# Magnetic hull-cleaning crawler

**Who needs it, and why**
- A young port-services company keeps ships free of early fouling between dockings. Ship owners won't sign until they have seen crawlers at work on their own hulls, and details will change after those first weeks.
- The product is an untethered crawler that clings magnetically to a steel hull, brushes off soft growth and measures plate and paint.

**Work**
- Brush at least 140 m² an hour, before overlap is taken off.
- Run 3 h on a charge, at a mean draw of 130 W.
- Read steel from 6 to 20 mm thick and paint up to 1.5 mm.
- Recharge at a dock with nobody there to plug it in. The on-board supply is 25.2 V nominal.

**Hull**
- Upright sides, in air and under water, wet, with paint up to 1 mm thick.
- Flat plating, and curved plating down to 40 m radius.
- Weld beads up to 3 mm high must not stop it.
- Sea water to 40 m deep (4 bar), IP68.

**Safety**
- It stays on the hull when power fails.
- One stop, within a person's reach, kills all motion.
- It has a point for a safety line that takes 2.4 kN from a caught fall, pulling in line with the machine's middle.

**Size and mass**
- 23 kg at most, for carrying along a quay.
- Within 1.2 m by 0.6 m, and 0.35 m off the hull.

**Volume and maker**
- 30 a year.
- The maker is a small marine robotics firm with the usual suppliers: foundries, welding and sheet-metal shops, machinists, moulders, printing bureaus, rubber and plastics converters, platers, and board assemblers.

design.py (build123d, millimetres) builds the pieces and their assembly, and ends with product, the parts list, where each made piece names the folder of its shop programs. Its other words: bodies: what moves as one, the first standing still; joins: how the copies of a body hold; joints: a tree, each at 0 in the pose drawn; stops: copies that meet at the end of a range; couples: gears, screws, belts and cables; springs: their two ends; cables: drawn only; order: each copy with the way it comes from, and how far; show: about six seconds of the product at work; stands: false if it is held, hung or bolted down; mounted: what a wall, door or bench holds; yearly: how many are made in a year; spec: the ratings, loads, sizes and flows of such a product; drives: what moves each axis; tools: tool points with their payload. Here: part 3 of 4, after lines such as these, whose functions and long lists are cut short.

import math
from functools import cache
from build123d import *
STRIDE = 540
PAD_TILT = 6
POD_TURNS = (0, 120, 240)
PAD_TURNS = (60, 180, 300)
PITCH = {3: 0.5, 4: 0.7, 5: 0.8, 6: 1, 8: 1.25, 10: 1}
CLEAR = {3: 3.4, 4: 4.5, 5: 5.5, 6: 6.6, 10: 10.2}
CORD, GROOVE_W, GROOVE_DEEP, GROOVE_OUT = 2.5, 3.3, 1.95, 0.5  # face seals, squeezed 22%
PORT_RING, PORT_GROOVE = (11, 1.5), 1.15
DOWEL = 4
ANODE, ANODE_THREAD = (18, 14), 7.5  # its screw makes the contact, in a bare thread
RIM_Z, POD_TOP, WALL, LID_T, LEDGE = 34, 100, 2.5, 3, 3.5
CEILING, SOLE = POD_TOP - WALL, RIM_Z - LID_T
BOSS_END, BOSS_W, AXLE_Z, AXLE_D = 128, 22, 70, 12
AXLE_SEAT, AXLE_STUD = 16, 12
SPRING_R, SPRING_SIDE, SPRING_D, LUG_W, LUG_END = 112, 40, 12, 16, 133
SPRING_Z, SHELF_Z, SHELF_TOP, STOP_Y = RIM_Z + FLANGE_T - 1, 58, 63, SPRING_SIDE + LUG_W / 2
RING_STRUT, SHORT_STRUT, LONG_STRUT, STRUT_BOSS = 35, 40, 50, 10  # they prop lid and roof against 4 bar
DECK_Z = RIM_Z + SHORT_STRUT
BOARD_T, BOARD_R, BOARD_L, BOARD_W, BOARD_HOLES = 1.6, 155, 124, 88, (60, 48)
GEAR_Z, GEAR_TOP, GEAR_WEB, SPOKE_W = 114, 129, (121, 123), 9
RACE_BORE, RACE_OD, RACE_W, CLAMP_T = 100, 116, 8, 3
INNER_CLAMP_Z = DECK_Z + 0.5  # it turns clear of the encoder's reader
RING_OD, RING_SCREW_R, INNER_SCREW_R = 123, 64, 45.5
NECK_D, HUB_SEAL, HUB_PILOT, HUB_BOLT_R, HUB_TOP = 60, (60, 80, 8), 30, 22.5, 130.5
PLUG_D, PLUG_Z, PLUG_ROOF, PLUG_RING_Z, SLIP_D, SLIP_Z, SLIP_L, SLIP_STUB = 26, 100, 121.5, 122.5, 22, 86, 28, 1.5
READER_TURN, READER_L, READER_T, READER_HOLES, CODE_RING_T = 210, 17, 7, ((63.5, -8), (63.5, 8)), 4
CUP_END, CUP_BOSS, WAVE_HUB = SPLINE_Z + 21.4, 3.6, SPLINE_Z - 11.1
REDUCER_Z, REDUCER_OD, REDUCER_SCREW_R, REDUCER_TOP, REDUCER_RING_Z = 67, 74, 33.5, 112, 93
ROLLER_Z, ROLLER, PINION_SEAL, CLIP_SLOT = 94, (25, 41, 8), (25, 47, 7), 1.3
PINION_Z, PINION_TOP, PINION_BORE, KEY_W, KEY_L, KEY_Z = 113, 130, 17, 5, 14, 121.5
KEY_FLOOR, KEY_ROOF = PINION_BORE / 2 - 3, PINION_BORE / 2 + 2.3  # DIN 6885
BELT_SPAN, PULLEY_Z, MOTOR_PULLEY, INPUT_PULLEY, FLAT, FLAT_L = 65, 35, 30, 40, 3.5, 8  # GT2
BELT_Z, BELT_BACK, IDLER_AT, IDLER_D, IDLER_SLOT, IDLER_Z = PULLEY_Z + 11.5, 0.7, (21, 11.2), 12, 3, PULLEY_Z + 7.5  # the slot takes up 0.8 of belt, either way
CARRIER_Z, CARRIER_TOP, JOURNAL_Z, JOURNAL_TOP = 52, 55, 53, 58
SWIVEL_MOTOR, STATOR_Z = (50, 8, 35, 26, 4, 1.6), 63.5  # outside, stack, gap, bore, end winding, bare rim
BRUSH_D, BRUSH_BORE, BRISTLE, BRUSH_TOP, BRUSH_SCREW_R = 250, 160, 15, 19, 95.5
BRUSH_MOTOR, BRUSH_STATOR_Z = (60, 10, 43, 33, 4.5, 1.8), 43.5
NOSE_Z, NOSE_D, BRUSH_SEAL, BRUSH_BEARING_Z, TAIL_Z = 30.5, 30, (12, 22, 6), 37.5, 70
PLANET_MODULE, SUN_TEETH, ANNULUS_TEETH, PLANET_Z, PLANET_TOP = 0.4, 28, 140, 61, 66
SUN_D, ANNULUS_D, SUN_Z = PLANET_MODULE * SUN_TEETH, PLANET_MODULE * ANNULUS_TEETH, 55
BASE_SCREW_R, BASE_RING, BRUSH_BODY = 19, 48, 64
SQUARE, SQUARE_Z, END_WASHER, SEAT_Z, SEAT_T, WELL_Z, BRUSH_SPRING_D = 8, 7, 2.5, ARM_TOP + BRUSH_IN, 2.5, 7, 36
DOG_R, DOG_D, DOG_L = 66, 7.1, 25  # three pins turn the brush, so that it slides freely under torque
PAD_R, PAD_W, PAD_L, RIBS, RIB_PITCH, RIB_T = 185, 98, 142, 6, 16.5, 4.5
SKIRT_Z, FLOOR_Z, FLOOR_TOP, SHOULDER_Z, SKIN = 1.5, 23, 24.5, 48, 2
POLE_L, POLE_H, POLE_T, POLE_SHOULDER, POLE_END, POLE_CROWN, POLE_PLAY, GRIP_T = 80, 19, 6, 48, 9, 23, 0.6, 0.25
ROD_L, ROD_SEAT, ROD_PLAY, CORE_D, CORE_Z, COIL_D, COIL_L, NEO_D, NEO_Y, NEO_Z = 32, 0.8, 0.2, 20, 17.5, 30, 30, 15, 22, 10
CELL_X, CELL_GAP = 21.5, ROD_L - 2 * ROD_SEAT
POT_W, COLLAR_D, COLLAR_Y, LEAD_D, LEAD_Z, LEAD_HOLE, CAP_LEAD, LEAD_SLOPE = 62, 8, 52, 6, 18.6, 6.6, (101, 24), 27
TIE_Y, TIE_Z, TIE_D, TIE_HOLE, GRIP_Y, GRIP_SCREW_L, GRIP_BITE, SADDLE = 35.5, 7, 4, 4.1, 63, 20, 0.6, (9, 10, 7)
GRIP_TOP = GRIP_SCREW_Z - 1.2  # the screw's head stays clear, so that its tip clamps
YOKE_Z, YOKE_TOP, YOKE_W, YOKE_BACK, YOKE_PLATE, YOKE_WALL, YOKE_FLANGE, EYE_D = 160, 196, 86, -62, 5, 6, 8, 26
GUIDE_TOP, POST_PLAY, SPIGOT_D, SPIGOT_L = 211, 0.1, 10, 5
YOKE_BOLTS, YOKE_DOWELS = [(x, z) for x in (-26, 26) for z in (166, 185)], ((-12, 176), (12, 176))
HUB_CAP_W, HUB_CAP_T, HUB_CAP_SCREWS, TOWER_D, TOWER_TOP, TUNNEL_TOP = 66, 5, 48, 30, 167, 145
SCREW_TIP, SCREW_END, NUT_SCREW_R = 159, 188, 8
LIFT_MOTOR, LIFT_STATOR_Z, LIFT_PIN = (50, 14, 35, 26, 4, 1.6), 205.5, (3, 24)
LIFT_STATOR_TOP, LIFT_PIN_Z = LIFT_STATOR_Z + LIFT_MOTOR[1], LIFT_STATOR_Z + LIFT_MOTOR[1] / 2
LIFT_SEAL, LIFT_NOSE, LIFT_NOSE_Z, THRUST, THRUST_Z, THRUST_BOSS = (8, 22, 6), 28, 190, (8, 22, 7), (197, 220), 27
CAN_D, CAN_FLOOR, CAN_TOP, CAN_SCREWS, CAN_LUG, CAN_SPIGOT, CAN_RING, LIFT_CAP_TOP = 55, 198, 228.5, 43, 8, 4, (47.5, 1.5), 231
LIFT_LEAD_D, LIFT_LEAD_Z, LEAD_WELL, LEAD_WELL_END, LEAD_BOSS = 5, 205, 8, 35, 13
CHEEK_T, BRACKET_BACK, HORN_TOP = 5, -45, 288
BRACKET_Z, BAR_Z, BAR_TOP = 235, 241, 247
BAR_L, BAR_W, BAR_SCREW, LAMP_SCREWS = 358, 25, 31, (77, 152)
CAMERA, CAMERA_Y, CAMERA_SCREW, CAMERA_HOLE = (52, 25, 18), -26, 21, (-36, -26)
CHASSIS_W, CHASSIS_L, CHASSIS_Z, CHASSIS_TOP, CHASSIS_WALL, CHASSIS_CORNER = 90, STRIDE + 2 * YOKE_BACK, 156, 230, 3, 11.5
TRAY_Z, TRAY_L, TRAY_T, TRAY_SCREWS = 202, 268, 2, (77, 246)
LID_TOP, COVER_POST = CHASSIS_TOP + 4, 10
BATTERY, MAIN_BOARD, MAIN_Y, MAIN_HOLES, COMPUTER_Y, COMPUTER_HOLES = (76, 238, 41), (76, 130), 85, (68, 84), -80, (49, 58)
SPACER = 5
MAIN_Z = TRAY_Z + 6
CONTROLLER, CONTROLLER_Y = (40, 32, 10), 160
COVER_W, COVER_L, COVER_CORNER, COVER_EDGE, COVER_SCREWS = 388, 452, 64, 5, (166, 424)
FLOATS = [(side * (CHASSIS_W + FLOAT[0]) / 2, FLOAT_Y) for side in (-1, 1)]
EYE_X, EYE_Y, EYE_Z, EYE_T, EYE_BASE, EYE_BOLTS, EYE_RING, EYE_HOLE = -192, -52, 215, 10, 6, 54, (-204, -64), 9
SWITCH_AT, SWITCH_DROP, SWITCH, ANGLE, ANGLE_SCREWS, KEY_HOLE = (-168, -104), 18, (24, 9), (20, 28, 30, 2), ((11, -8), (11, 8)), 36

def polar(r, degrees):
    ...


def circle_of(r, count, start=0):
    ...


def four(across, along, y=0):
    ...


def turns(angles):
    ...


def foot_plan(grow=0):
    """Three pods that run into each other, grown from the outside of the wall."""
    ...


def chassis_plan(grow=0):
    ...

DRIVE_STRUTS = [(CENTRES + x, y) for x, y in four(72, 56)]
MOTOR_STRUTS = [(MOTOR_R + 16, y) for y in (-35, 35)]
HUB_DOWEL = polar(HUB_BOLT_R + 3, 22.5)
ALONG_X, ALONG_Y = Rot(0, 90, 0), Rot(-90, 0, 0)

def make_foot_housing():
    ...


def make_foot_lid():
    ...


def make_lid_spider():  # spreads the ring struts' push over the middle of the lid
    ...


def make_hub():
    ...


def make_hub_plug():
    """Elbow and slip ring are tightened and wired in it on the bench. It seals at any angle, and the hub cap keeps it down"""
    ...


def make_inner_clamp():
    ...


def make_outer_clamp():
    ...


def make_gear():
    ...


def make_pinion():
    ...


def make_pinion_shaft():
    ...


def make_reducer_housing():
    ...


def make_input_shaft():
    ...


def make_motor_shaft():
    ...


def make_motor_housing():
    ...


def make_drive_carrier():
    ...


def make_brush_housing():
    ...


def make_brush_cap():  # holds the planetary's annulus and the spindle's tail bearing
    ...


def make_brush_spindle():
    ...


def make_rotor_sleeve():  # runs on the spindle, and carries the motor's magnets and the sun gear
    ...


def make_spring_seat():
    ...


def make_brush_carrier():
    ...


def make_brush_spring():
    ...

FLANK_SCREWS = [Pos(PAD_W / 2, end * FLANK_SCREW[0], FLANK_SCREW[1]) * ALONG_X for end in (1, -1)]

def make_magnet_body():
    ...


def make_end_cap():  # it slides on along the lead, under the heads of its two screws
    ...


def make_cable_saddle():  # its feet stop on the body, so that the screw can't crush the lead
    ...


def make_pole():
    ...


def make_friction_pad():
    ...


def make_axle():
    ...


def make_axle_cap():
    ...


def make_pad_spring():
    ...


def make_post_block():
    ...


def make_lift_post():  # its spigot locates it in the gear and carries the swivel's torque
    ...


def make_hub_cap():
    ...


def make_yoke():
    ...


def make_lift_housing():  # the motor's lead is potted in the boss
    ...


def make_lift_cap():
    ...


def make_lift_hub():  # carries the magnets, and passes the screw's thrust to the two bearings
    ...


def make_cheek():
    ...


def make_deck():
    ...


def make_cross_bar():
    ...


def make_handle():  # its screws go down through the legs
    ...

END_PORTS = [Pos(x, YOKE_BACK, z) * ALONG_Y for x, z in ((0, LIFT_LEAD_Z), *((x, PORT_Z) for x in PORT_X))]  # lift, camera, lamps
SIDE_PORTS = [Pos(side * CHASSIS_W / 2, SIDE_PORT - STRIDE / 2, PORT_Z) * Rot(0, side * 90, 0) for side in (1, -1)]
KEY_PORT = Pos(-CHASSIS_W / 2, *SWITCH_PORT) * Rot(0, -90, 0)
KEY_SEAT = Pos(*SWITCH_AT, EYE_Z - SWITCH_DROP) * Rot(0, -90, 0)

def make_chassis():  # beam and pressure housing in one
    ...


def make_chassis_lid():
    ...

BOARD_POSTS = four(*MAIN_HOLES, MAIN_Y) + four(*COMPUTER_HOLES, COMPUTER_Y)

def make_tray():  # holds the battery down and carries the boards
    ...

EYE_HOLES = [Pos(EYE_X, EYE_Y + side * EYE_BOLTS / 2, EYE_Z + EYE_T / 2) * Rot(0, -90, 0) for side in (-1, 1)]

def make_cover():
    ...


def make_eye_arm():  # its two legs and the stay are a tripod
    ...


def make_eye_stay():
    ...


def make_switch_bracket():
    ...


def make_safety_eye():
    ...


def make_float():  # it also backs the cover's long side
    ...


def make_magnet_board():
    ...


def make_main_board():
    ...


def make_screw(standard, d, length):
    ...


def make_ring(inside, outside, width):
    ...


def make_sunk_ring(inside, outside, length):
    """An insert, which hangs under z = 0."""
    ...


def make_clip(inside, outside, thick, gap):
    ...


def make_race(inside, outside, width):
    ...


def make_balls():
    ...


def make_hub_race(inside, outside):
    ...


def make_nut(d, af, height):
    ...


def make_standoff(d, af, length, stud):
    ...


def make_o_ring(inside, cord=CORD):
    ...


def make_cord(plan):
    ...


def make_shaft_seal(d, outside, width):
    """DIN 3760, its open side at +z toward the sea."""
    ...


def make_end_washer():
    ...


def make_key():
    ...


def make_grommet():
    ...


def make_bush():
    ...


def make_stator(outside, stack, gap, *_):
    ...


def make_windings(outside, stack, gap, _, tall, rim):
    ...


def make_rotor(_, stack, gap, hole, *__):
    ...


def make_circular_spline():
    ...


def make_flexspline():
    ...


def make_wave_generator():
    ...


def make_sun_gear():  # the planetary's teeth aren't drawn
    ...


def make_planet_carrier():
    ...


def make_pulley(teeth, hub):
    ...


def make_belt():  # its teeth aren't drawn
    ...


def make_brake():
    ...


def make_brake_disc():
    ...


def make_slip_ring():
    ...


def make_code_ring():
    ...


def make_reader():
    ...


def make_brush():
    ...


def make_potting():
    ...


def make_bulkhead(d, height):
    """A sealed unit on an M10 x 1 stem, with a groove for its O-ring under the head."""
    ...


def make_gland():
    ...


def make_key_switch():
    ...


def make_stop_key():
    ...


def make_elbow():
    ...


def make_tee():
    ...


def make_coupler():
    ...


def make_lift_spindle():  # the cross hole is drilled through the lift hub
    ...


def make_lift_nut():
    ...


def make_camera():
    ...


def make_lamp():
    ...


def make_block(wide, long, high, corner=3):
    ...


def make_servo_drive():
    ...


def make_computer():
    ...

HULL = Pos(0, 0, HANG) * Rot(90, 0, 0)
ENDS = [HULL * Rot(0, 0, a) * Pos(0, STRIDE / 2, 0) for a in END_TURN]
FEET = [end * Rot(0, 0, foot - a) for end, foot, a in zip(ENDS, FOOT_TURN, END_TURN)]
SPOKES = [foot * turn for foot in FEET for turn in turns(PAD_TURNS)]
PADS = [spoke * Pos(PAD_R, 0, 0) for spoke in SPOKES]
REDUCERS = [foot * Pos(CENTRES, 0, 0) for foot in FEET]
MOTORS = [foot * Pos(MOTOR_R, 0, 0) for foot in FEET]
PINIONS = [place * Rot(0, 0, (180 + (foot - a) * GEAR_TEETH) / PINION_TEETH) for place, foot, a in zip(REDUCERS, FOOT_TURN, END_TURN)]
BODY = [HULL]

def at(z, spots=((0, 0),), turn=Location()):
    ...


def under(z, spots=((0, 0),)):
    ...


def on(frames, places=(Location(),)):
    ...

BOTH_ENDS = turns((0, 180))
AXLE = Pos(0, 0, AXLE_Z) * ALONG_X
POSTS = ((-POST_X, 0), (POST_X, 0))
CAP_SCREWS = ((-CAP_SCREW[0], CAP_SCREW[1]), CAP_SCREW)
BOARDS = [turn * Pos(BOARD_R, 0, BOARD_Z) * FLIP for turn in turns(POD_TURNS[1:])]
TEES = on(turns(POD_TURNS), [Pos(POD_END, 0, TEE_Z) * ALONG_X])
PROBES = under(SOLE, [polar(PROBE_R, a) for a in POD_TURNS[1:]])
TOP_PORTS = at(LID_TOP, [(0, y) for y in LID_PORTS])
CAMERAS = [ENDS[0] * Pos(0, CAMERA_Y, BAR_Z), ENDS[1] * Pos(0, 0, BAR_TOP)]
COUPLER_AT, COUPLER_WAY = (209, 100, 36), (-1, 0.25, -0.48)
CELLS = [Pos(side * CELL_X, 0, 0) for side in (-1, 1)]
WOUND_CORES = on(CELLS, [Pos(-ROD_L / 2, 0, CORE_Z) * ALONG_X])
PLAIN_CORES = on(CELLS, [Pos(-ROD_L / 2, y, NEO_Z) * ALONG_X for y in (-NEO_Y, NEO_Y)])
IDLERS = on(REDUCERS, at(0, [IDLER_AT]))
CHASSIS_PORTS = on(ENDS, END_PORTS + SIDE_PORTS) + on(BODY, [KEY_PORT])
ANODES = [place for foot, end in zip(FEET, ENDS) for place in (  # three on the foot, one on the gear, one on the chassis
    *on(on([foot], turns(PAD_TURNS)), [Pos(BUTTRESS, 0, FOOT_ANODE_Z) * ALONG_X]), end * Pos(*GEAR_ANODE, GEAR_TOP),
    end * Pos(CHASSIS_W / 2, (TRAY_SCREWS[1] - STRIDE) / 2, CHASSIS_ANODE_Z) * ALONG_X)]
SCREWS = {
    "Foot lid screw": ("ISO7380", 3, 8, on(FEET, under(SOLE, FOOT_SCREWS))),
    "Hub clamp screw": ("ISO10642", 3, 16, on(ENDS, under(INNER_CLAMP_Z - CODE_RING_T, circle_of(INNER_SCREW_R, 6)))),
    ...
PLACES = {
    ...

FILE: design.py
    "Pinion seal": on(REDUCERS, at(REDUCER_TOP - PINION_SEAL[2])),
    "Spindle seal": on(FEET, under(NOSE_Z + BRUSH_SEAL[2])),
    "Reducer O ring": on(REDUCERS, at(REDUCER_RING_Z + GROOVE_W / 2)),
    "Brush O ring": on(FEET, at(RIM_Z + GROOVE_DEEP / 2)),
    "Ring strut": on(FEET, under(DECK_Z, circle_of(RING_SCREW_R, 6))),
    "Short strut": on(FEET, under(DECK_Z, DRIVE_STRUTS)),
    "Long strut": on(FEET, on(BOARDS, at(BOARD_T, four(*BOARD_HOLES))) + under(RIM_Z + LONG_STRUT, MOTOR_STRUTS)),
    "Magnet board": on(FEET, BOARDS[:1]),
    "Servo drive": on(FEET, BOARDS[1:]),
    "Lead tee": on(FEET, TEES),
    "Steel probe": on(FEET, PROBES[:1]),
    "Paint probe": on(FEET, PROBES[1:]),
    "Foot port ring": on(on(FEET, TEES + PROBES), at(PORT_GROOVE / 2)),
    "Foot port nut": on(FEET, on(TEES, under(-WALL)) + on(PROBES, under(-LID_T))),
    "Lead coupler": on(on(FEET, turns(POD_TURNS)), [Plane((COUPLER_AT[0], side * COUPLER_AT[1], COUPLER_AT[2]), z_dir=(COUPLER_WAY[0], side * COUPLER_WAY[1], COUPLER_WAY[2])).location
                                                    for side in (-1, 1)]),
    "Slip ring": on(ENDS, at(SLIP_Z)),
    "Slip ring rotor": on(FEET, at(SLIP_Z - SLIP_STUB)),
    "Encoder ring": on(ENDS, under(INNER_CLAMP_Z - CODE_RING_T)),
    "Encoder reader": on(on(FEET, turns([READER_TURN])), at(DECK_Z - READER_T)),
    "Gear dowel": on(ENDS, at(GEAR_Z - 6, [HUB_DOWEL])),
    "Pinion key": on(PINIONS, [Pos(KEY_FLOOR, 0, KEY_Z) * ALONG_X]),
    "Pinion washer": on(PINIONS, at(PINION_TOP)),
    "Input pulley": on(REDUCERS, at(PULLEY_Z)),
    "Motor pulley": on(MOTORS, at(PULLEY_Z)),
    "Belt": on(REDUCERS, at(BELT_Z)),
    "Idler sleeve": on(IDLERS, at(IDLER_Z)),
    "Idler roller": on(IDLERS, at(IDLER_Z + 0.5)),
    "Idler nut": on(IDLERS, at(CARRIER_TOP)),
    "Annulus": on(FEET, at(PLANET_Z)),
    "Brush spring": on(FEET, at(WELL_Z)),
    "Brush dog": on(FEET, under(SEAT_Z + SEAT_T, circle_of(DOG_R, 3))),
    "Spindle washer": on(FEET, under(SQUARE_Z - END_WASHER)),
    "Brush insert": on(FEET, under(BRUSH_TOP, circle_of(BRUSH_SCREW_R, 3))),
    "Magnet body": on(PADS, turns([-90])),
    "Friction pad": PADS,
    "End cap": on(PADS, BOTH_ENDS),
    "End cap insert": on(on(PADS, BOTH_ENDS), at(SHOULDER_Z - SKIN, CAP_SCREWS)),
    "Cable grip insert": on(on(PADS, BOTH_ENDS), at(GRIP_TOP, [(0, GRIP_Y)])),
    "Cable saddle": on(on(PADS, BOTH_ENDS), at(LEAD_Z, [(0, GRIP_Y)])),
    "Flank insert": on(on(PADS, FLANK_SCREWS), at(-SKIN)),
    "Pole": on(on(on(PADS, CELLS), BOTH_ENDS), [Pos(-(CELL_GAP + POLE_T) / 2, 0, 0)]),
    "AlNiCo rod": on(PADS, WOUND_CORES),
    "Neodymium rod": on(PADS, PLAIN_CORES),
    "Coil": on(on(PADS, WOUND_CORES), at(ROD_SEAT)),
    "Potting": PADS,
    "Tie rod": on(PADS, [Pos(-PAD_W / 2, y, TIE_Z) * ALONG_X for y in (-TIE_Y, TIE_Y)]),
    "Axle": on(SPOKES, [AXLE]),
    "Axle cap": on(SPOKES, [AXLE]),
    "Pad spring": on(SPOKES, at(SPRING_Z, [(SPRING_R, -SPRING_SIDE), (SPRING_R, SPRING_SIDE)])),
    "Post block": on(ENDS, at(0, POSTS)),
    "Lift post": on(ENDS, at(0, POSTS)),
    "Post washer": on(ENDS, at(GUIDE_TOP + 1, POSTS)),
    "Lift bush": on(ENDS, at(GUIDE_TOP, POSTS) + under(YOKE_Z, POSTS)),
    "Lift seal": on(ENDS, under(LIFT_NOSE_Z + LIFT_SEAL[2])),
    "Lift O ring": on(ENDS, at(CAN_TOP - CAN_SPIGOT / 2)),
    "Lift pin": on(ENDS, [Pos(-LIFT_PIN[1] / 2, 0, LIFT_PIN_Z) * ALONG_X]),
    "Lead potting": on(ENDS, [Pos(0, -LEAD_WELL_END, LIFT_LEAD_Z) * ALONG_Y]),
    "Lift controller": on(ENDS, at(CHASSIS_Z + CHASSIS_WALL, [(0, CONTROLLER_Y - STRIDE / 2)])),
    "Lift nut": on(ENDS, at(TOWER_TOP)),
    "Hub elbow": on(ENDS, at(HUB_TOP)),
    "Yoke dowel": on(ENDS, [Pos(x, YOKE_BACK - 6, z) * ALONG_Y for x, z in YOKE_DOWELS]),
    "Cheek": on(ENDS, [Pos(side * (YOKE_W + CHEEK_T) / 2, 0, 0) for side in (-1, 1)]),
    "Camera": CAMERAS,
    "Lamp": on(on(ENDS, BOTH_ENDS), under(BAR_Z, [(sum(LAMP_SCREWS) / 2, 0)])),
    "Lift gland": on(ENDS, END_PORTS[:1]),
    "Penetrator": on(ENDS, END_PORTS[1:]) + on(BODY, [KEY_PORT]),
    "Chassis elbow": on(ENDS, SIDE_PORTS[:1]),
    "Vent plug": [ENDS[0] * SIDE_PORTS[1]],
    "Depth sensor": [ENDS[1] * SIDE_PORTS[1]],
    "Switch bracket": on(BODY, under(EYE_Z, [SWITCH_AT])),
    "Switch nut": on(on(BODY, [KEY_SEAT]), under(-ANGLE[3])),
    "Anode": ANODES,
    "Charge pickup": on(BODY, TOP_PORTS[:1]),
    "Aerial": on(BODY, TOP_PORTS[1:]),
    "Hub port ring": on(ENDS, at(PLUG_RING_Z + GROOVE_W / 2)),
    "Elbow ring": on(ENDS, at(HUB_TOP + PORT_GROOVE / 2)),
    "Chassis port ring": on(CHASSIS_PORTS, at(PORT_GROOVE / 2)),
    "Lid port ring": on(on(BODY, TOP_PORTS), at(PORT_GROOVE / 2)),
    "Deck grommet": on(ENDS, at(BRACKET_Z, [CAMERA_HOLE])),
    "Chassis port nut": on(CHASSIS_PORTS, under(-CHASSIS_WALL)),
    "Lid port nut": on(on(BODY, TOP_PORTS), under(CHASSIS_TOP - LID_TOP)),
    "Chassis cord": on(BODY, at(CHASSIS_TOP - GROOVE_DEEP / 2)),
    "Battery": on(BODY, at(CHASSIS_Z + CHASSIS_WALL)),
    "Battery pad": on(BODY, at(CHASSIS_Z + CHASSIS_WALL + BATTERY[2], [(0, end * (BATTERY[1] / 2 - 7)) for end in (-1, 1)])),
    "Board post": on(BODY, at(TRAY_Z, BOARD_POSTS)),
    "Main board": on(BODY, at(MAIN_Z, [(0, MAIN_Y)])),
    "Computer": on(BODY, at(MAIN_Z, [(0, COMPUTER_Y)])),
    "Cover post": on(BODY, at(LID_TOP, four(*COVER_SCREWS))),
    "Float": on(BODY, at(CHASSIS_Z, FLOATS)),
    "Eye spacer": on(on(BODY, EYE_HOLES), under(0)),
}


def placed(name, piece):
    return [place * piece for place in PLACES[name]]


def screwed(name):
    return placed(name, make_screw(*SCREWS[name][:3]))


if __name__ == "__main__":
    assembly = Compound(children=[
        *placed("Foot housing", make_foot_housing()),  # Foot housing
        *placed("Foot lid", make_foot_lid()),  # Foot lid
        *placed("Lid spider", make_lid_spider()),  # Lid spider
        *placed("Outer clamp", make_outer_clamp()),  # Outer clamp
        *placed("Drive carrier", make_drive_carrier()),  # Drive carrier
        *placed("Brush housing", make_brush_housing()),  # Brush housing
        *placed("Brush cap", make_brush_cap()),  # Brush cap
        *placed("Brush spindle", make_brush_spindle()),  # Brush spindle
        *placed("Rotor sleeve", make_rotor_sleeve()),  # Rotor sleeve
        *placed("Sun gear", make_sun_gear()),  # Sun gear
        *placed("Planet carrier", make_planet_carrier()),  # Planet carrier

        *placed("Annulus", make_race(ANNULUS_D + 0.2, BRUSH_MOTOR[0], PLANET_TOP - PLANET_Z)),  # Annulus
        *placed("Spring seat", make_spring_seat()),  # Spring seat
        *placed("Brush dog", make_ring(4, DOG_D, DOG_L)),  # Brush dog
        *placed("Brush carrier", make_brush_carrier()),  # Brush carrier
        *placed("Brush", make_brush()),  # Brush
        *placed("Hub", make_hub()),  # Hub
        *placed("Hub plug", make_hub_plug()),  # Hub plug
        *placed("Inner clamp", make_inner_clamp()),  # Inner clamp
        *placed("Gear", make_gear()),  # Gear
        *placed("Hub cap", make_hub_cap()),  # Hub cap
        *placed("Yoke", make_yoke()),  # Yoke
        *placed("Deck", make_deck()),  # Deck
        *placed("Cross bar", make_cross_bar()),  # Cross bar
        *placed("Handle", make_handle()),  # Handle
        *placed("Pinion", make_pinion()),  # Pinion
        *placed("Pinion shaft", make_pinion_shaft()),  # Pinion shaft
        *placed("Flexspline", make_flexspline()),  # Flexspline
        *placed("Reducer housing", make_reducer_housing()),  # Reducer housing
        *placed("Circular spline", make_circular_spline()),  # Circular spline
        *placed("Wave generator", make_wave_generator()),  # Wave generator
        *placed("Input shaft", make_input_shaft()),  # Input shaft
        *placed("Motor housing", make_motor_housing()),  # Motor housing
        *placed("Motor shaft", make_motor_shaft()),  # Motor shaft
        *placed("Magnet body", make_magnet_body()),  # Magnet body
        *placed("Friction pad", make_friction_pad()),  # Friction pad
        *placed("Chassis", make_chassis()),  # Chassis
        *placed("Chassis lid", make_chassis_lid()),  # Chassis lid
        *placed("Tray", make_tray()),  # Tray
        *placed("Cover", make_cover()),  # Cover
        *placed("Eye arm", make_eye_arm()),  # Eye arm
        *placed("Eye stay", make_eye_stay()),  # Eye stay
        *placed("Safety eye", make_safety_eye()),  # Safety eye
        *placed("Hub bearing outer", make_hub_race(110.4, RACE_OD)),  # Hub bearing outer
        *placed("Hub bearing inner", make_hub_race(RACE_BORE, 105.6)),  # Hub bearing inner
        *placed("Hub bearing balls", make_balls()),  # Hub bearing balls
        *placed("Pinion bearing outer", make_race(33.2, *ROLLER[1:])),  # Pinion bearing outer
        *placed("Pinion bearing inner", make_race(ROLLER[0], 32.8, ROLLER[2])),  # Pinion bearing inner
        *placed("Pilot bearing outer", make_race(6, 9, 4)),  # Pilot bearing outer
        *placed("Pilot bearing inner", make_ring(4, 5.6, 4)),  # Pilot bearing inner
        *placed("Input bearing outer", make_race(11, 16, 5)),  # Input bearing outer
        *placed("Input bearing inner", make_ring(8, 10.6, 5)),  # Input bearing inner
        *placed("Motor bearing outer", make_race(11, 16, 5)),  # Motor bearing outer
        *placed("Motor bearing inner", make_ring(8, 10.6, 5)),  # Motor bearing inner
        *placed("Spindle bearing outer", make_race(15.3, 21, 5)),  # Spindle bearing outer
        *placed("Spindle bearing inner", make_ring(12, 14.9, 5)),  # Spindle bearing inner
        *placed("Sleeve bearing outer", make_race(15.3, 21, 5)),  # Sleeve bearing outer
        *placed("Sleeve bearing inner", make_ring(12, 14.9, 5)),  # Sleeve bearing inner
        *placed("Tail bearing outer", make_race(6, 9, 4)),  # Tail bearing outer
        *placed("Tail bearing inner", make_ring(4, 5.6, 4)),  # Tail bearing inner
        *placed("Lift bearing outer", make_race(14.4, *THRUST[1:])),  # Lift bearing outer
        *placed("Lift bearing inner", make_race(THRUST[0], 14, THRUST[2])),  # Lift bearing inner
        *placed("Swivel stator", make_stator(*SWIVEL_MOTOR)),  # Swivel stator
        *placed("Swivel windings", make_windings(*SWIVEL_MOTOR)),  # Swivel windings
        *placed("Swivel rotor", make_rotor(*SWIVEL_MOTOR)),  # Swivel rotor
        *placed("Brush stator", make_stator(*BRUSH_MOTOR)),  # Brush stator
        *placed("Brush windings", make_windings(*BRUSH_MOTOR)),  # Brush windings
        *placed("Brush rotor", make_rotor(*BRUSH_MOTOR)),  # Brush rotor
        *placed("Lift stator", make_stator(*LIFT_MOTOR)),  # Lift stator
        *placed("Lift windings", make_windings(*LIFT_MOTOR)),  # Lift windings
        *placed("Lift rotor", make_rotor(*LIFT_MOTOR)),  # Lift rotor
        *placed("Brake", make_brake()),  # Brake
        *placed("Brake disc", make_brake_disc()),  # Brake disc
        *placed("Bore clip", make_clip(38, 43, 1.2, 9)),  # Bore clip
        *placed("Shaft clip", make_clip(23.9, 28.5, 1.2, 3)),  # Shaft clip
        *placed("Wave clip", make_clip(7.4, 10, 0.9, 1.5)),  # Wave clip
        *placed("Foot cord", make_cord(foot_plan)),  # Foot cord
        *placed("Hub seal", make_shaft_seal(*HUB_SEAL)),  # Hub seal
        *placed("Pinion seal", make_shaft_seal(*PINION_SEAL)),  # Pinion seal
        *placed("Spindle seal", make_shaft_seal(*BRUSH_SEAL)),  # Spindle seal
        *placed("Lift seal", make_shaft_seal(*LIFT_SEAL)),  # Lift seal
        *placed("Lift O ring", make_o_ring(*CAN_RING)),  # Lift O ring
        *placed("Reducer O ring", make_o_ring(56)),  # Reducer O ring
        *placed("Brush O ring", make_o_ring(BASE_RING)),  # Brush O ring
        *placed("Ring strut", make_standoff(4, 7, RING_STRUT, 9)),  # Ring strut
        *placed("Short strut", make_standoff(4, 7, SHORT_STRUT, 9)),  # Short strut
        *placed("Long strut", make_standoff(4, 7, LONG_STRUT, 9)),  # Long strut
        *placed("Magnet board", make_magnet_board()),  # Magnet board
        *placed("Servo drive", make_servo_drive()),  # Servo drive
        *placed("Lead tee", make_tee()),  # Lead tee
        *placed("Steel probe", make_bulkhead(18, SOLE)),  # Steel probe
        *placed("Paint probe", make_bulkhead(16, SOLE)),  # Paint probe
        *placed("Foot port nut", make_nut(10, 16, 5)),  # Foot port nut
        *placed("Lead coupler", make_coupler()),  # Lead coupler
        *placed("Slip ring", make_slip_ring()),  # Slip ring
        *placed("Slip ring rotor", make_ring(0, 8, SLIP_STUB + 19.9)),  # Slip ring rotor
        *placed("Encoder ring", make_code_ring()),  # Encoder ring
        *placed("Encoder reader", make_reader()),  # Encoder reader
        *placed("Gear dowel", make_race(0, DOWEL, 12)),  # Gear dowel
        *placed("Pinion key", make_key()),  # Pinion key
        *placed("Pinion washer", make_ring(5.3, 22, 1)),  # Pinion washer
        *placed("Input pulley", make_pulley(INPUT_PULLEY, 18)),  # Input pulley
        *placed("Motor pulley", make_pulley(MOTOR_PULLEY, 16)),  # Motor pulley
        *placed("Belt", make_belt()),  # Belt
        *placed("Idler sleeve", make_ring(3.1, 6, CARRIER_Z - IDLER_Z)),  # Idler sleeve
        *placed("Idler roller", make_race(6.1, IDLER_D, 7)),  # Idler roller
        *placed("Idler nut", make_nut(3, 5.5, 2.4)),  # Idler nut
        *placed("Brush spring", make_brush_spring()),  # Brush spring
        *placed("Spindle washer", make_end_washer()),  # Spindle washer
        *placed("Brush insert", make_sunk_ring(3, 4, 4)),  # Brush insert
        *placed("End cap", make_end_cap()),  # End cap
        *placed("End cap insert", make_sunk_ring(3, 4, 4)),  # End cap insert
        *placed("Cable grip insert", make_sunk_ring(5, 6, 6)),  # Cable grip insert
        *placed("Flank insert", make_sunk_ring(3, 4, 4)),  # Flank insert
        *placed("Cable saddle", make_cable_saddle()),  # Cable saddle
        *placed("Pole", make_pole()),  # Pole
        *placed("AlNiCo rod", make_ring(0, CORE_D, ROD_L)),  # AlNiCo rod
        *placed("Neodymium rod", make_ring(0, NEO_D, ROD_L)),  # Neodymium rod
        *placed("Coil", make_ring(CORE_D + 0.1, COIL_D, COIL_L)),  # Coil
        *placed("Potting", make_potting()),  # Potting
        *placed("Tie rod", make_race(0, TIE_D, PAD_W)),  # Tie rod
        *placed("Axle", make_axle()),  # Axle
        *placed("Axle cap", make_axle_cap()),  # Axle cap
        *placed("Pad spring", make_pad_spring()),  # Pad spring
        *placed("Post block", make_post_block()),  # Post block
        *placed("Lift post", make_lift_post()),  # Lift post
        *placed("Post washer", make_ring(6.4, 20, 1.6)),  # Post washer
        *placed("Lift bush", make_bush()),  # Lift bush
        *placed("Lift housing", make_lift_housing()),  # Lift housing
        *placed("Lift cap", make_lift_cap()),  # Lift cap
        *placed("Lift hub", make_lift_hub()),  # Lift hub
        *placed("Lift pin", make_race(0, *LIFT_PIN)),  # Lift pin
        *placed("Lead potting", make_ring(LIFT_LEAD_D, LEAD_WELL, LEAD_WELL_END - LIFT_MOTOR[0] / 2)),  # Lead potting
        *placed("Lift controller", make_block(*CONTROLLER)),  # Lift controller
        *placed("Lift spindle", make_lift_spindle()),  # Lift spindle
        *placed("Lift nut", make_lift_nut()),  # Lift nut
        *placed("Hub elbow", make_elbow()),  # Hub elbow
        *placed("Yoke dowel", make_race(0, DOWEL, 12)),  # Yoke dowel
        *placed("Cheek", make_cheek()),  # Cheek
        *placed("Camera", make_camera()),  # Camera
        *placed("Lamp", make_lamp()),  # Lamp
        *placed("Penetrator", make_bulkhead(16, 14)),  # Penetrator
        *placed("Lift gland", make_gland()),  # Lift gland
        *placed("Chassis elbow", make_elbow()),  # Chassis elbow
        *placed("Vent plug", make_bulkhead(16, 18)),  # Vent plug
        *placed("Depth sensor", make_bulkhead(18, 16)),  # Depth sensor
        *placed("Key switch", make_key_switch()),  # Key switch
        *placed("Stop key", make_stop_key()),  # Stop key
        *placed("Switch bracket", make_switch_bracket()),  # Switch bracket
        *placed("Switch nut", make_nut(10, 16, 5)),  # Switch nut
        *placed("Charge pickup", make_bulkhead(76, 9)),  # Charge pickup
        *placed("Aerial", make_bulkhead(44, 9)),  # Aerial
        *placed("Chassis port nut", make_nut(10, 16, 5)),  # Chassis port nut
        *placed("Lid port nut", make_nut(10, 16, 5)),  # Lid port nut
        *placed("Foot port ring", make_o_ring(*PORT_RING)),  # Foot port ring
        *placed("Hub port ring", make_o_ring(PLUG_D - 4)),  # Hub port ring
        *placed("Elbow ring", make_o_ring(*PORT_RING)),  # Elbow ring
        *placed("Chassis port ring", make_o_ring(*PORT_RING)),  # Chassis port ring
        *placed("Lid port ring", make_o_ring(*PORT_RING)),  # Lid port ring
        *placed("Deck grommet", make_grommet()),  # Deck grommet
        *placed("Chassis cord", make_cord(chassis_plan)),  # Chassis cord
        *placed("Battery", make_block(*BATTERY)),  # Battery
        *placed("Battery pad", make_block(BATTERY[0], 12, 3)),  # Battery pad
        *placed("Board post", make_ring(3, 4.2, 6)),  # Board post
        *placed("Main board", make_main_board()),  # Main board
        *placed("Computer", make_computer()),  # Computer
        *placed("Cover post", make_standoff(4, 7, COVER_POST, 5)),  # Cover post
        *placed("Float", make_float()),  # Float
        *placed("Eye spacer", make_ring(5.3, 10, SPACER)),  # Eye spacer
        *placed("Anode", make_ring(CLEAR[4], *ANODE)),  # Anode
        *screwed("Foot lid screw"),  # Foot lid screw
        *screwed("Hub clamp screw"),  # Hub clamp screw
        *screwed("Reader screw"),  # Reader screw
        *screwed("Gear bolt"),  # Gear bolt
        *screwed("Pinion screw"),  # Pinion screw
        *screwed("Cup screw"),  # Cup screw
        *screwed("Spline screw"),  # Spline screw
        *screwed("Carrier screw"),  # Carrier screw
        *screwed("Motor screw"),  # Motor screw
        *screwed("Brake screw"),  # Brake screw
        *screwed("Wave set screw"),  # Wave set screw
        *screwed("Input set screw"),  # Input set screw
        *screwed("Motor set screw"),  # Motor set screw
        *screwed("Idler screw"),  # Idler screw
        *screwed("Brush housing screw"),  # Brush housing screw
        *screwed("Brush cap screw"),  # Brush cap screw
        *screwed("Spindle screw"),  # Spindle screw
        *screwed("Brush screw"),  # Brush screw
        *screwed("End cap screw"),  # End cap screw
        *screwed("Flank screw"),  # Flank screw
        *screwed("Cable grip screw"),  # Cable grip screw
        *screwed("Axle screw"),  # Axle screw
        *screwed("Block screw"),  # Block screw
        *screwed("Post screw"),  # Post screw
        *screwed("Hub cap screw"),  # Hub cap screw
        *screwed("Lift nut screw"),  # Lift nut screw
        *screwed("Lift motor screw"),  # Lift motor screw
        *screwed("Yoke bolt"),  # Yoke bolt
        *screwed("Cheek screw"),  # Cheek screw
        *screwed("Deck screw"),  # Deck screw
        *screwed("Bar screw"),  # Bar screw
        *screwed("Handle screw"),  # Handle screw
        *screwed("Lamp screw"),  # Lamp screw
        *screwed("Camera screw"),  # Camera screw
        *screwed("Chassis lid screw"),  # Chassis lid screw
        *screwed("Tray screw"),  # Tray screw
        *screwed("Board screw"),  # Board screw
        *screwed("Cover screw"),  # Cover screw
        *screwed("Arm bolt"),  # Arm bolt
        *screwed("Stay bolt"),  # Stay bolt
        *screwed("Eye screw"),  # Eye screw
        *screwed("Switch screw"),  # Switch screw
        *screwed("Anode screw"),  # Anode screw
    ])


# ================================================================ parts list
ALLOY, STAINLESS = "aluminium 6061-T6", "stainless steel 316"
BLACK, BRIGHT, STEEL, NYLON = "black anodised", "anodised aluminium", "stainless steel", "#17181c plastic"


def made(material, finish, *names):
    return {name: {"folder": name.lower().replace(" ", "_"), "material": material, "finish": finish} for name in names}


def bought(what, material, finish, grams=None, **more):
    return {"bought": what, "material": material, "finish": finish, **({"grams": grams} if grams else {}), **more}


def standard(what, finish=STEEL):
    return bought(what, STAINLESS, finish)


def thread(male, d, start, end, pitch=None):
    start, end = ([0, 0, p] if isinstance(p, (int, float)) else list(p) for p in (start, end))
    return {"male": male, "d": d, "pitch": pitch or PITCH[d], "from": start, "to": end}


def bulkhead(what, grams, finish=BLACK):
    return bought(f"{what}, bulkhead M10 x 1, 10 bar", ALLOY, finish, grams, threads=[thread(True, 10, 0, -8.5)])


def strut(d, length, stud, grams):
    return bought(f"male-female hexagon standoff M{d} x {length} + {stud}, aluminium", ALLOY, "aluminium", grams, threads=[thread(True, d, 0, -stud), thread(False, d, length, length - 8)])


def seal(size, grams):
    return bought("rotary shaft seal {} x {} x {}, two lips, pressure type 5 bar, NBR".format(*size), "rubber NBR", "black rubber", grams)


def clip(what):
    return bought(f"constant-section retaining ring (circlip) for {what}, stainless", "stainless spring steel 301", STEEL, flexible=True)


HUB_BEARING = "slim four-point ball bearing, bore 100, outside 116, 8 wide, 9.4 kN"
PINION_BEARING = "crossed roller bearing type 2508, bore 25, outside 41, 3.8 kN"
REDUCER = "strain wave reducer kit, cup type, size 17, ratio 100, 24 N m rated, 54 N m peak"
SWIVEL_KIT = "frameless brushless motor kit 50 x 8 with Hall sensors, 24 V, 0.25 N m"
BRUSH_KIT = "frameless brushless motor kit 60 x 10 with Hall sensors, 24 V, 0.5 N m"
BRAKE = "flat spring-applied brake 0.6 N m, 24 V 7 W, D bore 8, 48 x 14"
SLIP_RING = "capsule slip ring 22 mm without flange, 2 x 15 A and 4 x 2 A"
ENCODER = "magnetic encoder ring and reader 100, bore 82, absolute 18 bit, 5 V"
LIFT_KIT = "frameless brushless motor kit 50 x 14 with Hall sensors, 24 V, 0.42 N m"
LIFT_DRIVE = "lead screw Tr8 x 2 with a plain ground end, and its flange nut"
LIFT_BEARING = "angular contact ball bearing 708, bore 8, outside 22, 7 wide, 3.3 kN"
PLANETARY = f"planetary reducer kit, module {PLANET_MODULE}, hollow sun {SUN_TEETH}, annulus {ANNULUS_TEETH}, ratio 6, 3 N m rated, 6 N m peak"
IDLER = "plain idler roller 12 x 7 on ball bearings, with its sleeve, bore 3"
KEY_SWITCH = "potted magnetic key switch (stop and main switch) with its key, IP68, 50 V 1 A, stem M10 x 1"

PIECES = {
    **made(ALLOY, BLACK, "Foot housing", "Foot lid", "Reducer housing", "Post block", "Chassis", "Chassis lid", "Eye arm", "Eye stay", "Spring seat", "Switch bracket"),
    **made(ALLOY, BRIGHT, "Gear", "Hub", "Hub plug", "Hub cap", "Lift post", "Lift housing", "Lift cap", "Yoke", "Cheek", "Deck", "Brush housing", "Axle cap"),
    **made(ALLOY, "white paint", "Cross bar"),
    **made(ALLOY, "aluminium", "Inner clamp", "Outer clamp", "Drive carrier", "Motor housing", "Tray", "Brush cap", "Lid spider", "Rotor sleeve", "Lift hub"),
    **made("titanium grade 2", "bright titanium", "Axle"),
    **made(STAINLESS, STEEL, "Pinion", "Pinion shaft", "Input shaft", "Motor shaft", "Brush spindle", "Safety eye"),
    **made("stainless steel 304", STEEL, "Pad spring", "Brush spring"),
    **made("PETG", NYLON, "Magnet body"),
    **made("PA12", NYLON, "Brush carrier", "Cable saddle", "Handle"),
    **made("PA12", "#f2c518 plastic", "End cap"),
    **made("ASA", "#15161d plastic", "Cover"),
    **made("mild steel S235", "nickel", "Pole"),
    **made("rubber", "black rubber", "Friction pad"),  # iron-filled urethane
    **made("foam", "dark grey plastic", "Float"),  # rigid closed-cell PVC of a grade for 60 m
    **made("FR4", "green", "Magnet board", "Main board"),
    **{name: standard(f"{kind} M{d}x{length}", "blackened steel" if name in ("Foot lid screw", "End cap screw") else STEEL) for name, (kind, d, length, _) in SCREWS.items()},
    **{name: bought("{} M{}x{}".format(*SCREWS[name]), "alloy steel 42CrMo4", "blackened steel") for name in ("Cup screw", "Spline screw")},  # class 12.9
    **{f"{name} bearing {ring}": {"bought": f"BEARING {size}"} for name, size in (("Pilot", 684), ("Input", 688), ("Motor", 688), ("Spindle", 6801), ("Sleeve", 6801), ("Tail", 684))
       for ring in ("outer", "inner")},
    **dict.fromkeys(("Foot port nut", "Chassis port nut", "Lid port nut", "Switch nut"), standard("ISO4035 M10x1")),
    **dict.fromkeys(("Gear dowel", "Yoke dowel"), standard("ISO2338 4x12")),
    **dict.fromkeys(("Brush insert", "End cap insert", "Flank insert"), {"bought": "INSERT M3x4"}),
    **dict.fromkeys(("Hub elbow", "Chassis elbow"), bulkhead("right-angle wet-mate connector, 6 poles, 15 A, keyed", 13)),
    "Cable grip insert": {"bought": "INSERT M5x6"},
    "Board post": {"bought": "STANDOFF M3x6"},
    "Brush dog": standard(f"STANDOFF M4x{DOG_L}"),
    "Tie rod": standard(f"ground stainless rod {TIE_D} h9, {PAD_W} long"),
    "Idler nut": standard("ISO4032 M3"),
    "Lift pin": standard("ISO2338 {}x{}".format(*LIFT_PIN)),
    "Pinion washer": standard("penny washer M5, 22 x 1, A4"),
    "Spindle washer": standard("countersunk end washer M4, 12 x 2.5, A4"),
    "Post washer": standard("penny washer M6, 20 x 1.6, A4"),
    "Pinion key": standard("parallel key DIN6885 A 5 x 5 x 14, A4"),
    "Eye spacer": standard("plain spacer for M5, 10 x 5, A4"),
    "Anode": bought("sacrificial anode button 18 x 14 for an M4 screw, Al-Zn-In", "aluminium anode alloy", "aluminium", 9),
    "Ring strut": strut(4, RING_STRUT, 9, 4),
    "Short strut": strut(4, SHORT_STRUT, 9, 4.6),
    "Long strut": strut(4, LONG_STRUT, 9, 5.8),
    "Cover post": strut(4, COVER_POST, 5, 1),
    "Bore clip": clip("a bore of 41"),
    "Shaft clip": clip("a shaft of 25"),
    "Wave clip": clip("a shaft of 8"),
    "Hub seal": seal(HUB_SEAL, 39),
    "Pinion seal": seal(PINION_SEAL, 18),
    "Spindle seal": seal(BRUSH_SEAL, 4),
    "Lift seal": seal(LIFT_SEAL, 4),
    "Lift O ring": bought("ORING {}x{}".format(*CAN_RING), "rubber NBR", "black rubber"),
    "Hub port ring": bought("ORING 22x2.5", "rubber NBR", "black rubber"),
    "Reducer O ring": bought("ORING 56x2.5", "rubber NBR", "black rubber"),
    "Brush O ring": bought("ORING 48x2.5", "rubber NBR", "black rubber"),
    **dict.fromkeys(("Foot port ring", "Elbow ring", "Chassis port ring", "Lid port ring"), bought("ORING 11x1.5", "rubber NBR", "black rubber")),
    "Deck grommet": bought("grommet for a hole of 8 in a plate of 6, bore 4", "rubber EPDM", "black rubber"),
    "Foot cord": bought("endless O-ring cord 2.5, NBR, for the foot's lid", "rubber NBR", "black rubber"),
    "Chassis cord": bought("endless O-ring cord 2.5, NBR, for the chassis lid", "rubber NBR", "black rubber"),
    "Hub bearing outer": bought(HUB_BEARING, "bearing steel", "ground steel", 52.7),
    "Hub bearing inner": bought(HUB_BEARING, "bearing steel", "ground steel", 48.9),
    "Hub bearing balls": bought(HUB_BEARING, "steel balls in a brass cage", "brass", 14.7),
    "Pinion bearing outer": bought(PINION_BEARING, "bearing steel", "ground steel", 29),
    "Pinion bearing inner": bought(PINION_BEARING, "bearing steel", "ground steel", 21),
    "Lift bearing outer": bought(LIFT_BEARING, "bearing steel", "ground steel", 8),
    "Lift bearing inner": bought(LIFT_BEARING, "bearing steel", "ground steel", 4),
    "Sun gear": bought(PLANETARY, "alloy steel", "bright steel", 3.5),
    "Planet carrier": bought(PLANETARY, "alloy steel", "bright steel", 54),
    "Annulus": bought(PLANETARY, "alloy steel", "grey steel", 14),
    "Circular spline": bought(REDUCER, "cast iron", "grey steel", 75),
    "Flexspline": bought(REDUCER, "alloy steel", "bright steel", 30),
    "Wave generator": bought(REDUCER, "bearing steel", "bright steel", 45, threads=[thread(False, 3, (*polar(4, a), WAVE_HUB + 2.3), (*polar(9.4, a), WAVE_HUB + 2.3)) for a in (0, 90)]),
    "Swivel stator": bought(SWIVEL_KIT, "laminated silicon steel", "steel", 39.6),
    "Swivel windings": bought(SWIVEL_KIT, "copper, potted", "copper", 45),
    "Swivel rotor": bought(SWIVEL_KIT, "steel ring with neodymium magnets", "nickel", 32.5),
    "Brush stator": bought(BRUSH_KIT, "laminated silicon steel", "steel", 67.9),
    "Brush windings": bought(BRUSH_KIT, "copper, potted", "copper", 72.4),
    "Brush rotor": bought(BRUSH_KIT, "steel ring with neodymium magnets", "nickel", 53.6),
    "Lift stator": bought(LIFT_KIT, "laminated silicon steel", "steel", 69.3),
    "Lift windings": bought(LIFT_KIT, "copper, potted", "copper", 45),
    "Lift rotor": bought(LIFT_KIT, "steel ring with neodymium magnets", "nickel", 48.8),
    "Brake": bought(BRAKE, "steel", "blackened steel", 110),
    "Brake disc": bought(BRAKE, "steel", "steel", 10),
    "Input pulley": bought("timing pulley GT2, 40 teeth, 6 mm belt, bore 8", "aluminium 6061", "aluminium", 14.7, threads=[thread(False, 4, (4, 0, 3.5), (9, 0, 3.5))]),
    "Motor pulley": bought("timing pulley GT2, 30 teeth, 6 mm belt, bore 8", "aluminium 6061", "aluminium", 8.4, threads=[thread(False, 4, (4, 0, 3.5), (8, 0, 3.5))]),
    "Belt": bought("timing belt round-tooth 2 mm, 6 wide, endless, 202 long, 101 teeth", "rubber", "black rubber", 1.5, flexible=True),
    "Idler sleeve": bought(IDLER, "steel", "steel", 1.5),
    "Idler roller": bought(IDLER, "steel", "steel", 4),
    "Slip ring": bought(SLIP_RING, "PBT-GF30", "black plastic", 24),
    "Slip ring rotor": bought(SLIP_RING, "brass", "brass", 6),
    "Encoder ring": bought(ENCODER, "aluminium with a magnetised rim", "dark grey plastic", 30),
    "Encoder reader": bought(ENCODER, "PBT-GF30", "black plastic", 5),
    "Brush": bought("ring brush 250 / 160, nylon tufts 15 long stapled in a PP back", "PA6", "#202024 plastic", 150),
    "AlNiCo rod": bought("AlNiCo 5-7 rod magnet 20 x 32, ends ground", "AlNiCo", "grey steel", 73.4),
    "Neodymium rod": bought("neodymium rod magnet N52 15 x 32", "NdFeB", "nickel", 42.4),
    "Coil": bought("self-bonded air coil, 315 turns of 0.63 enamelled wire, 1.4 ohm", "copper", "copper", 69),
    "Potting": bought("polyurethane potting resin", "resin", "black plastic", 46.6),
    "Lead potting": bought("polyurethane potting resin for a lead", "resin", "black plastic", 0.3),
    "Lead coupler": bought("moulded in-line splice sleeve for 6 mm cable", "TPU", "#d9552b plastic", 1),
    "Lead tee": bulkhead("moulded tee cable penetrator for two 6 mm leads", 26, "black rubber"),
    "Penetrator": bulkhead("potted cable penetrator", 8),
    "Lift gland": bulkhead("compression cable penetrator for a 5 mm lead", 8),
    "Vent plug": bulkhead("pressure relief valve, opens at 0.3 bar from inside, with vacuum test port", 11),
    "Steel probe": bulkhead("ultrasonic thickness probe 0.5 to 25 mm, sprung nose, 5 V", 30),
    "Paint probe": bulkhead("eddy-current coating probe 0 to 2 mm, sprung nose, 5 V", 24),
    "Depth sensor": bulkhead("pressure sensor 0 to 10 bar, 3.3 V", 12),
    "Key switch": bought(KEY_SWITCH, "steel keeper and reed contact, potted", "black plastic", 9, threads=[thread(True, 10, 0, -8.5)]),
    "Stop key": bought(KEY_SWITCH, "NdFeB magnet in a moulded cap", "red plastic", 7),
    "Charge pickup": bulkhead("potted inductive charging receiver 29.4 V 100 W", 90, "black plastic"),
    "Aerial": bulkhead("puck aerial 2.4 GHz", 18, "black plastic"),
    "Lift bush": bought("flanged plain bush 16 x 18 x 12, flange 24, plastic", "filled pa6 with solid lubricant", "#c9a23c plastic", 1.2),
    "Lift controller": bought("potted brushless servo controller 12 to 36 V, 5 A, 15 A peak, CAN, Hall inputs", "resin", "black plastic", 20),
    "Lift spindle": bought(LIFT_DRIVE, STAINLESS, STEEL, 24, threads=[thread(True, 8, SCREW_TIP, SCREW_END, 2)]),
    "Lift nut": bought(LIFT_DRIVE, "phosphor bronze", "bronze", 12, threads=[thread(False, 8, -10, 5, 2)]),
    "Camera": bought("underwater camera module IP68, USB, 5 V 1 W", "PC", "#14141c plastic", 35),
    "Lamp": bought("potted LED light bar IP68, 24 V 3 W", "PC", "white plastic", 13),
    "Servo drive": bought("two-axis brushless servo drive 12 to 48 V, 2 x 16 A, CAN, brake output, Hall and SSI inputs", "FR4", "#1c3f77 plastic", 60),
    "Computer": bought("single-board computer with radio and inertial unit, 5 V 5 W", "FR4", "#1c6b3a plastic", 50),
    "Battery": bought("lithium-ion pack 7S3P 21700, 25.2 V 17.4 Ah 438 Wh, with protection board and thermistor", "lithium cells", "#2a55b0 plastic", 1560),
    "Battery pad": bought("self-adhesive EPDM foam strip 3 mm", "foam", "black rubber", 1),
}
PIECES["Axle"]["threads"] = [thread(True, 8, BOSS_END - AXLE_SEAT - 3, BOSS_END - AXLE_SEAT - AXLE_STUD - 3)]
PIECES["Foot housing"]["threads"] = [thread(False, 8, (*polar(BOSS_END - AXLE_SEAT - 2.5, a), AXLE_Z), (*polar(BOSS_END - AXLE_SEAT - AXLE_STUD - 5, a), AXLE_Z)) for a in PAD_TURNS]


# ================================================================ bodies, joints and order of assembly
def share(k, parts, *names):
    """The copies of these pieces that belong to the k-th of so many like groups."""
    return [f"{name}-{i + 1}" for name in names for i in range(k * len(PLACES[name]) // parts, (k + 1) * len(PLACES[name]) // parts)]


def every(*names):
    return share(0, 1, *names)


def spot(frame, *point):
    return [round(v, 3) for v in (frame * Pos(*point)).position]


def way(frame, *direction):
    return [round(v, 6) for v in ((frame * Pos(*direction)).position - frame.position).normalized()]


OUT, IN = way(HULL, 0, 0, 1), way(HULL, 0, 0, -1)


def put(copies, side=None, travel=30):
    return {"put": [copies] if isinstance(copies, str) else list(copies), **({"from": side, "travel": travel} if side else {})}


def put_along(copy, travel=30):
    """A screw, nut or fitting comes along its own axis."""
    name, _, number = copy.rpartition("-")
    return put(copy, way(PLACES[name][int(number) - 1], 0, 0, 1), travel)


def hinge(name, parent, child, frame, z):
    return {"name": name, "type": "hinge", "on": parent, "moves": child, "at": spot(frame, 0, 0, z), "axis": OUT}


bodies, joins, joints, stops, couples, springs, drives, order = {"foot A": []}, [], [], [], [], [], [], []


def join(how, host, copies):
    joins.extend([copy, host, how] for copy in copies)


def magnet_unit(n):
    def of(*names):
        return share(n, len(PADS), *names)

    side, frame = "AB"[n // 3], PADS[n]
    name, body, poles, outward = f"pad {side}{n % 3 + 1}", of("Magnet body")[0], of("Pole"), way(PADS[n], 1, 0, 0)
    bodies[name] = of("Magnet body", "Pole", "AlNiCo rod", "Neodymium rod", "Coil", "Potting", "Friction pad", "Tie rod", "End cap", "End cap insert", "End cap screw",
                      "Flank insert", "Flank screw", "Cable saddle", "Cable grip insert", "Cable grip screw")
    joints.append({"name": f"{name} tilt", "type": "hinge", "on": f"foot {side}", "moves": name, "at": spot(frame, 0, 0, AXLE_Z), "axis": outward, "range": [-PAD_TILT, PAD_TILT]})
    stops.extend({"joint": f"{name} tilt", "at": end, "between": [body, f"Foot housing-{n // 3 + 1}"]} for end in (-PAD_TILT, PAD_TILT))
    for copy, y in zip(of("Pad spring"), (-SPRING_SIDE, SPRING_SIDE)):
        springs.append({"copy": copy, "from": [f"foot {side}", spot(SPOKES[n], SPRING_R, y, SPRING_Z)], "to": [name, spot(SPOKES[n], SPRING_R, y, SHELF_Z)]})
    for i in range(len(CELLS)):  # a cell is glued with its soles on a flat plate
        core, coil, *rods = share(n * len(CELLS) + i, len(PADS) * len(CELLS), "AlNiCo rod", "Coil", "Neodymium rod")
        first, second = poles[2 * i:2 * i + 2]
        join("glue", first, [core, coil, *rods])
        join("glue", second, [core, *rods])
        order.append({"group": f"{name} cell {i + 1}", "steps": [put(first), *(put(copies, outward, 40) for copies in (core, coil, rods, second))]})
    for i, (cap, insert) in enumerate(zip(of("End cap"), of("Flank insert"))):
        join("press", cap, [insert])
        order.append({"group": f"{name} cap {i + 1}", "steps": [put(cap), put(insert, outward)]})
    join("glue", body, of("Potting", "Tie rod"))
    join("glue", of("Friction pad")[0], poles)
    join("press", body, of("End cap insert", "Cable grip insert"))  # knurled, and melted in
    order.append({"group": name, "steps": [
        put(body), put(of("End cap insert", "Cable grip insert"), OUT), put(f"@{name} cell 1", IN, 40), put(f"@{name} cell 2", IN, 40), put(of("Tie rod"), outward, 120),
        {"put": of("Potting"), "in_place": "poured"}, put(of("Friction pad"), IN),
        *(put(what, way(frame, 0, end, 0)) for i, end in enumerate((1, -1)) for what in (of("Cable saddle")[i], f"@{name} cap {i + 1}")),
        put(of("End cap screw", "Cable grip screw"), OUT, 40), put(of("Flank screw"), outward)]})
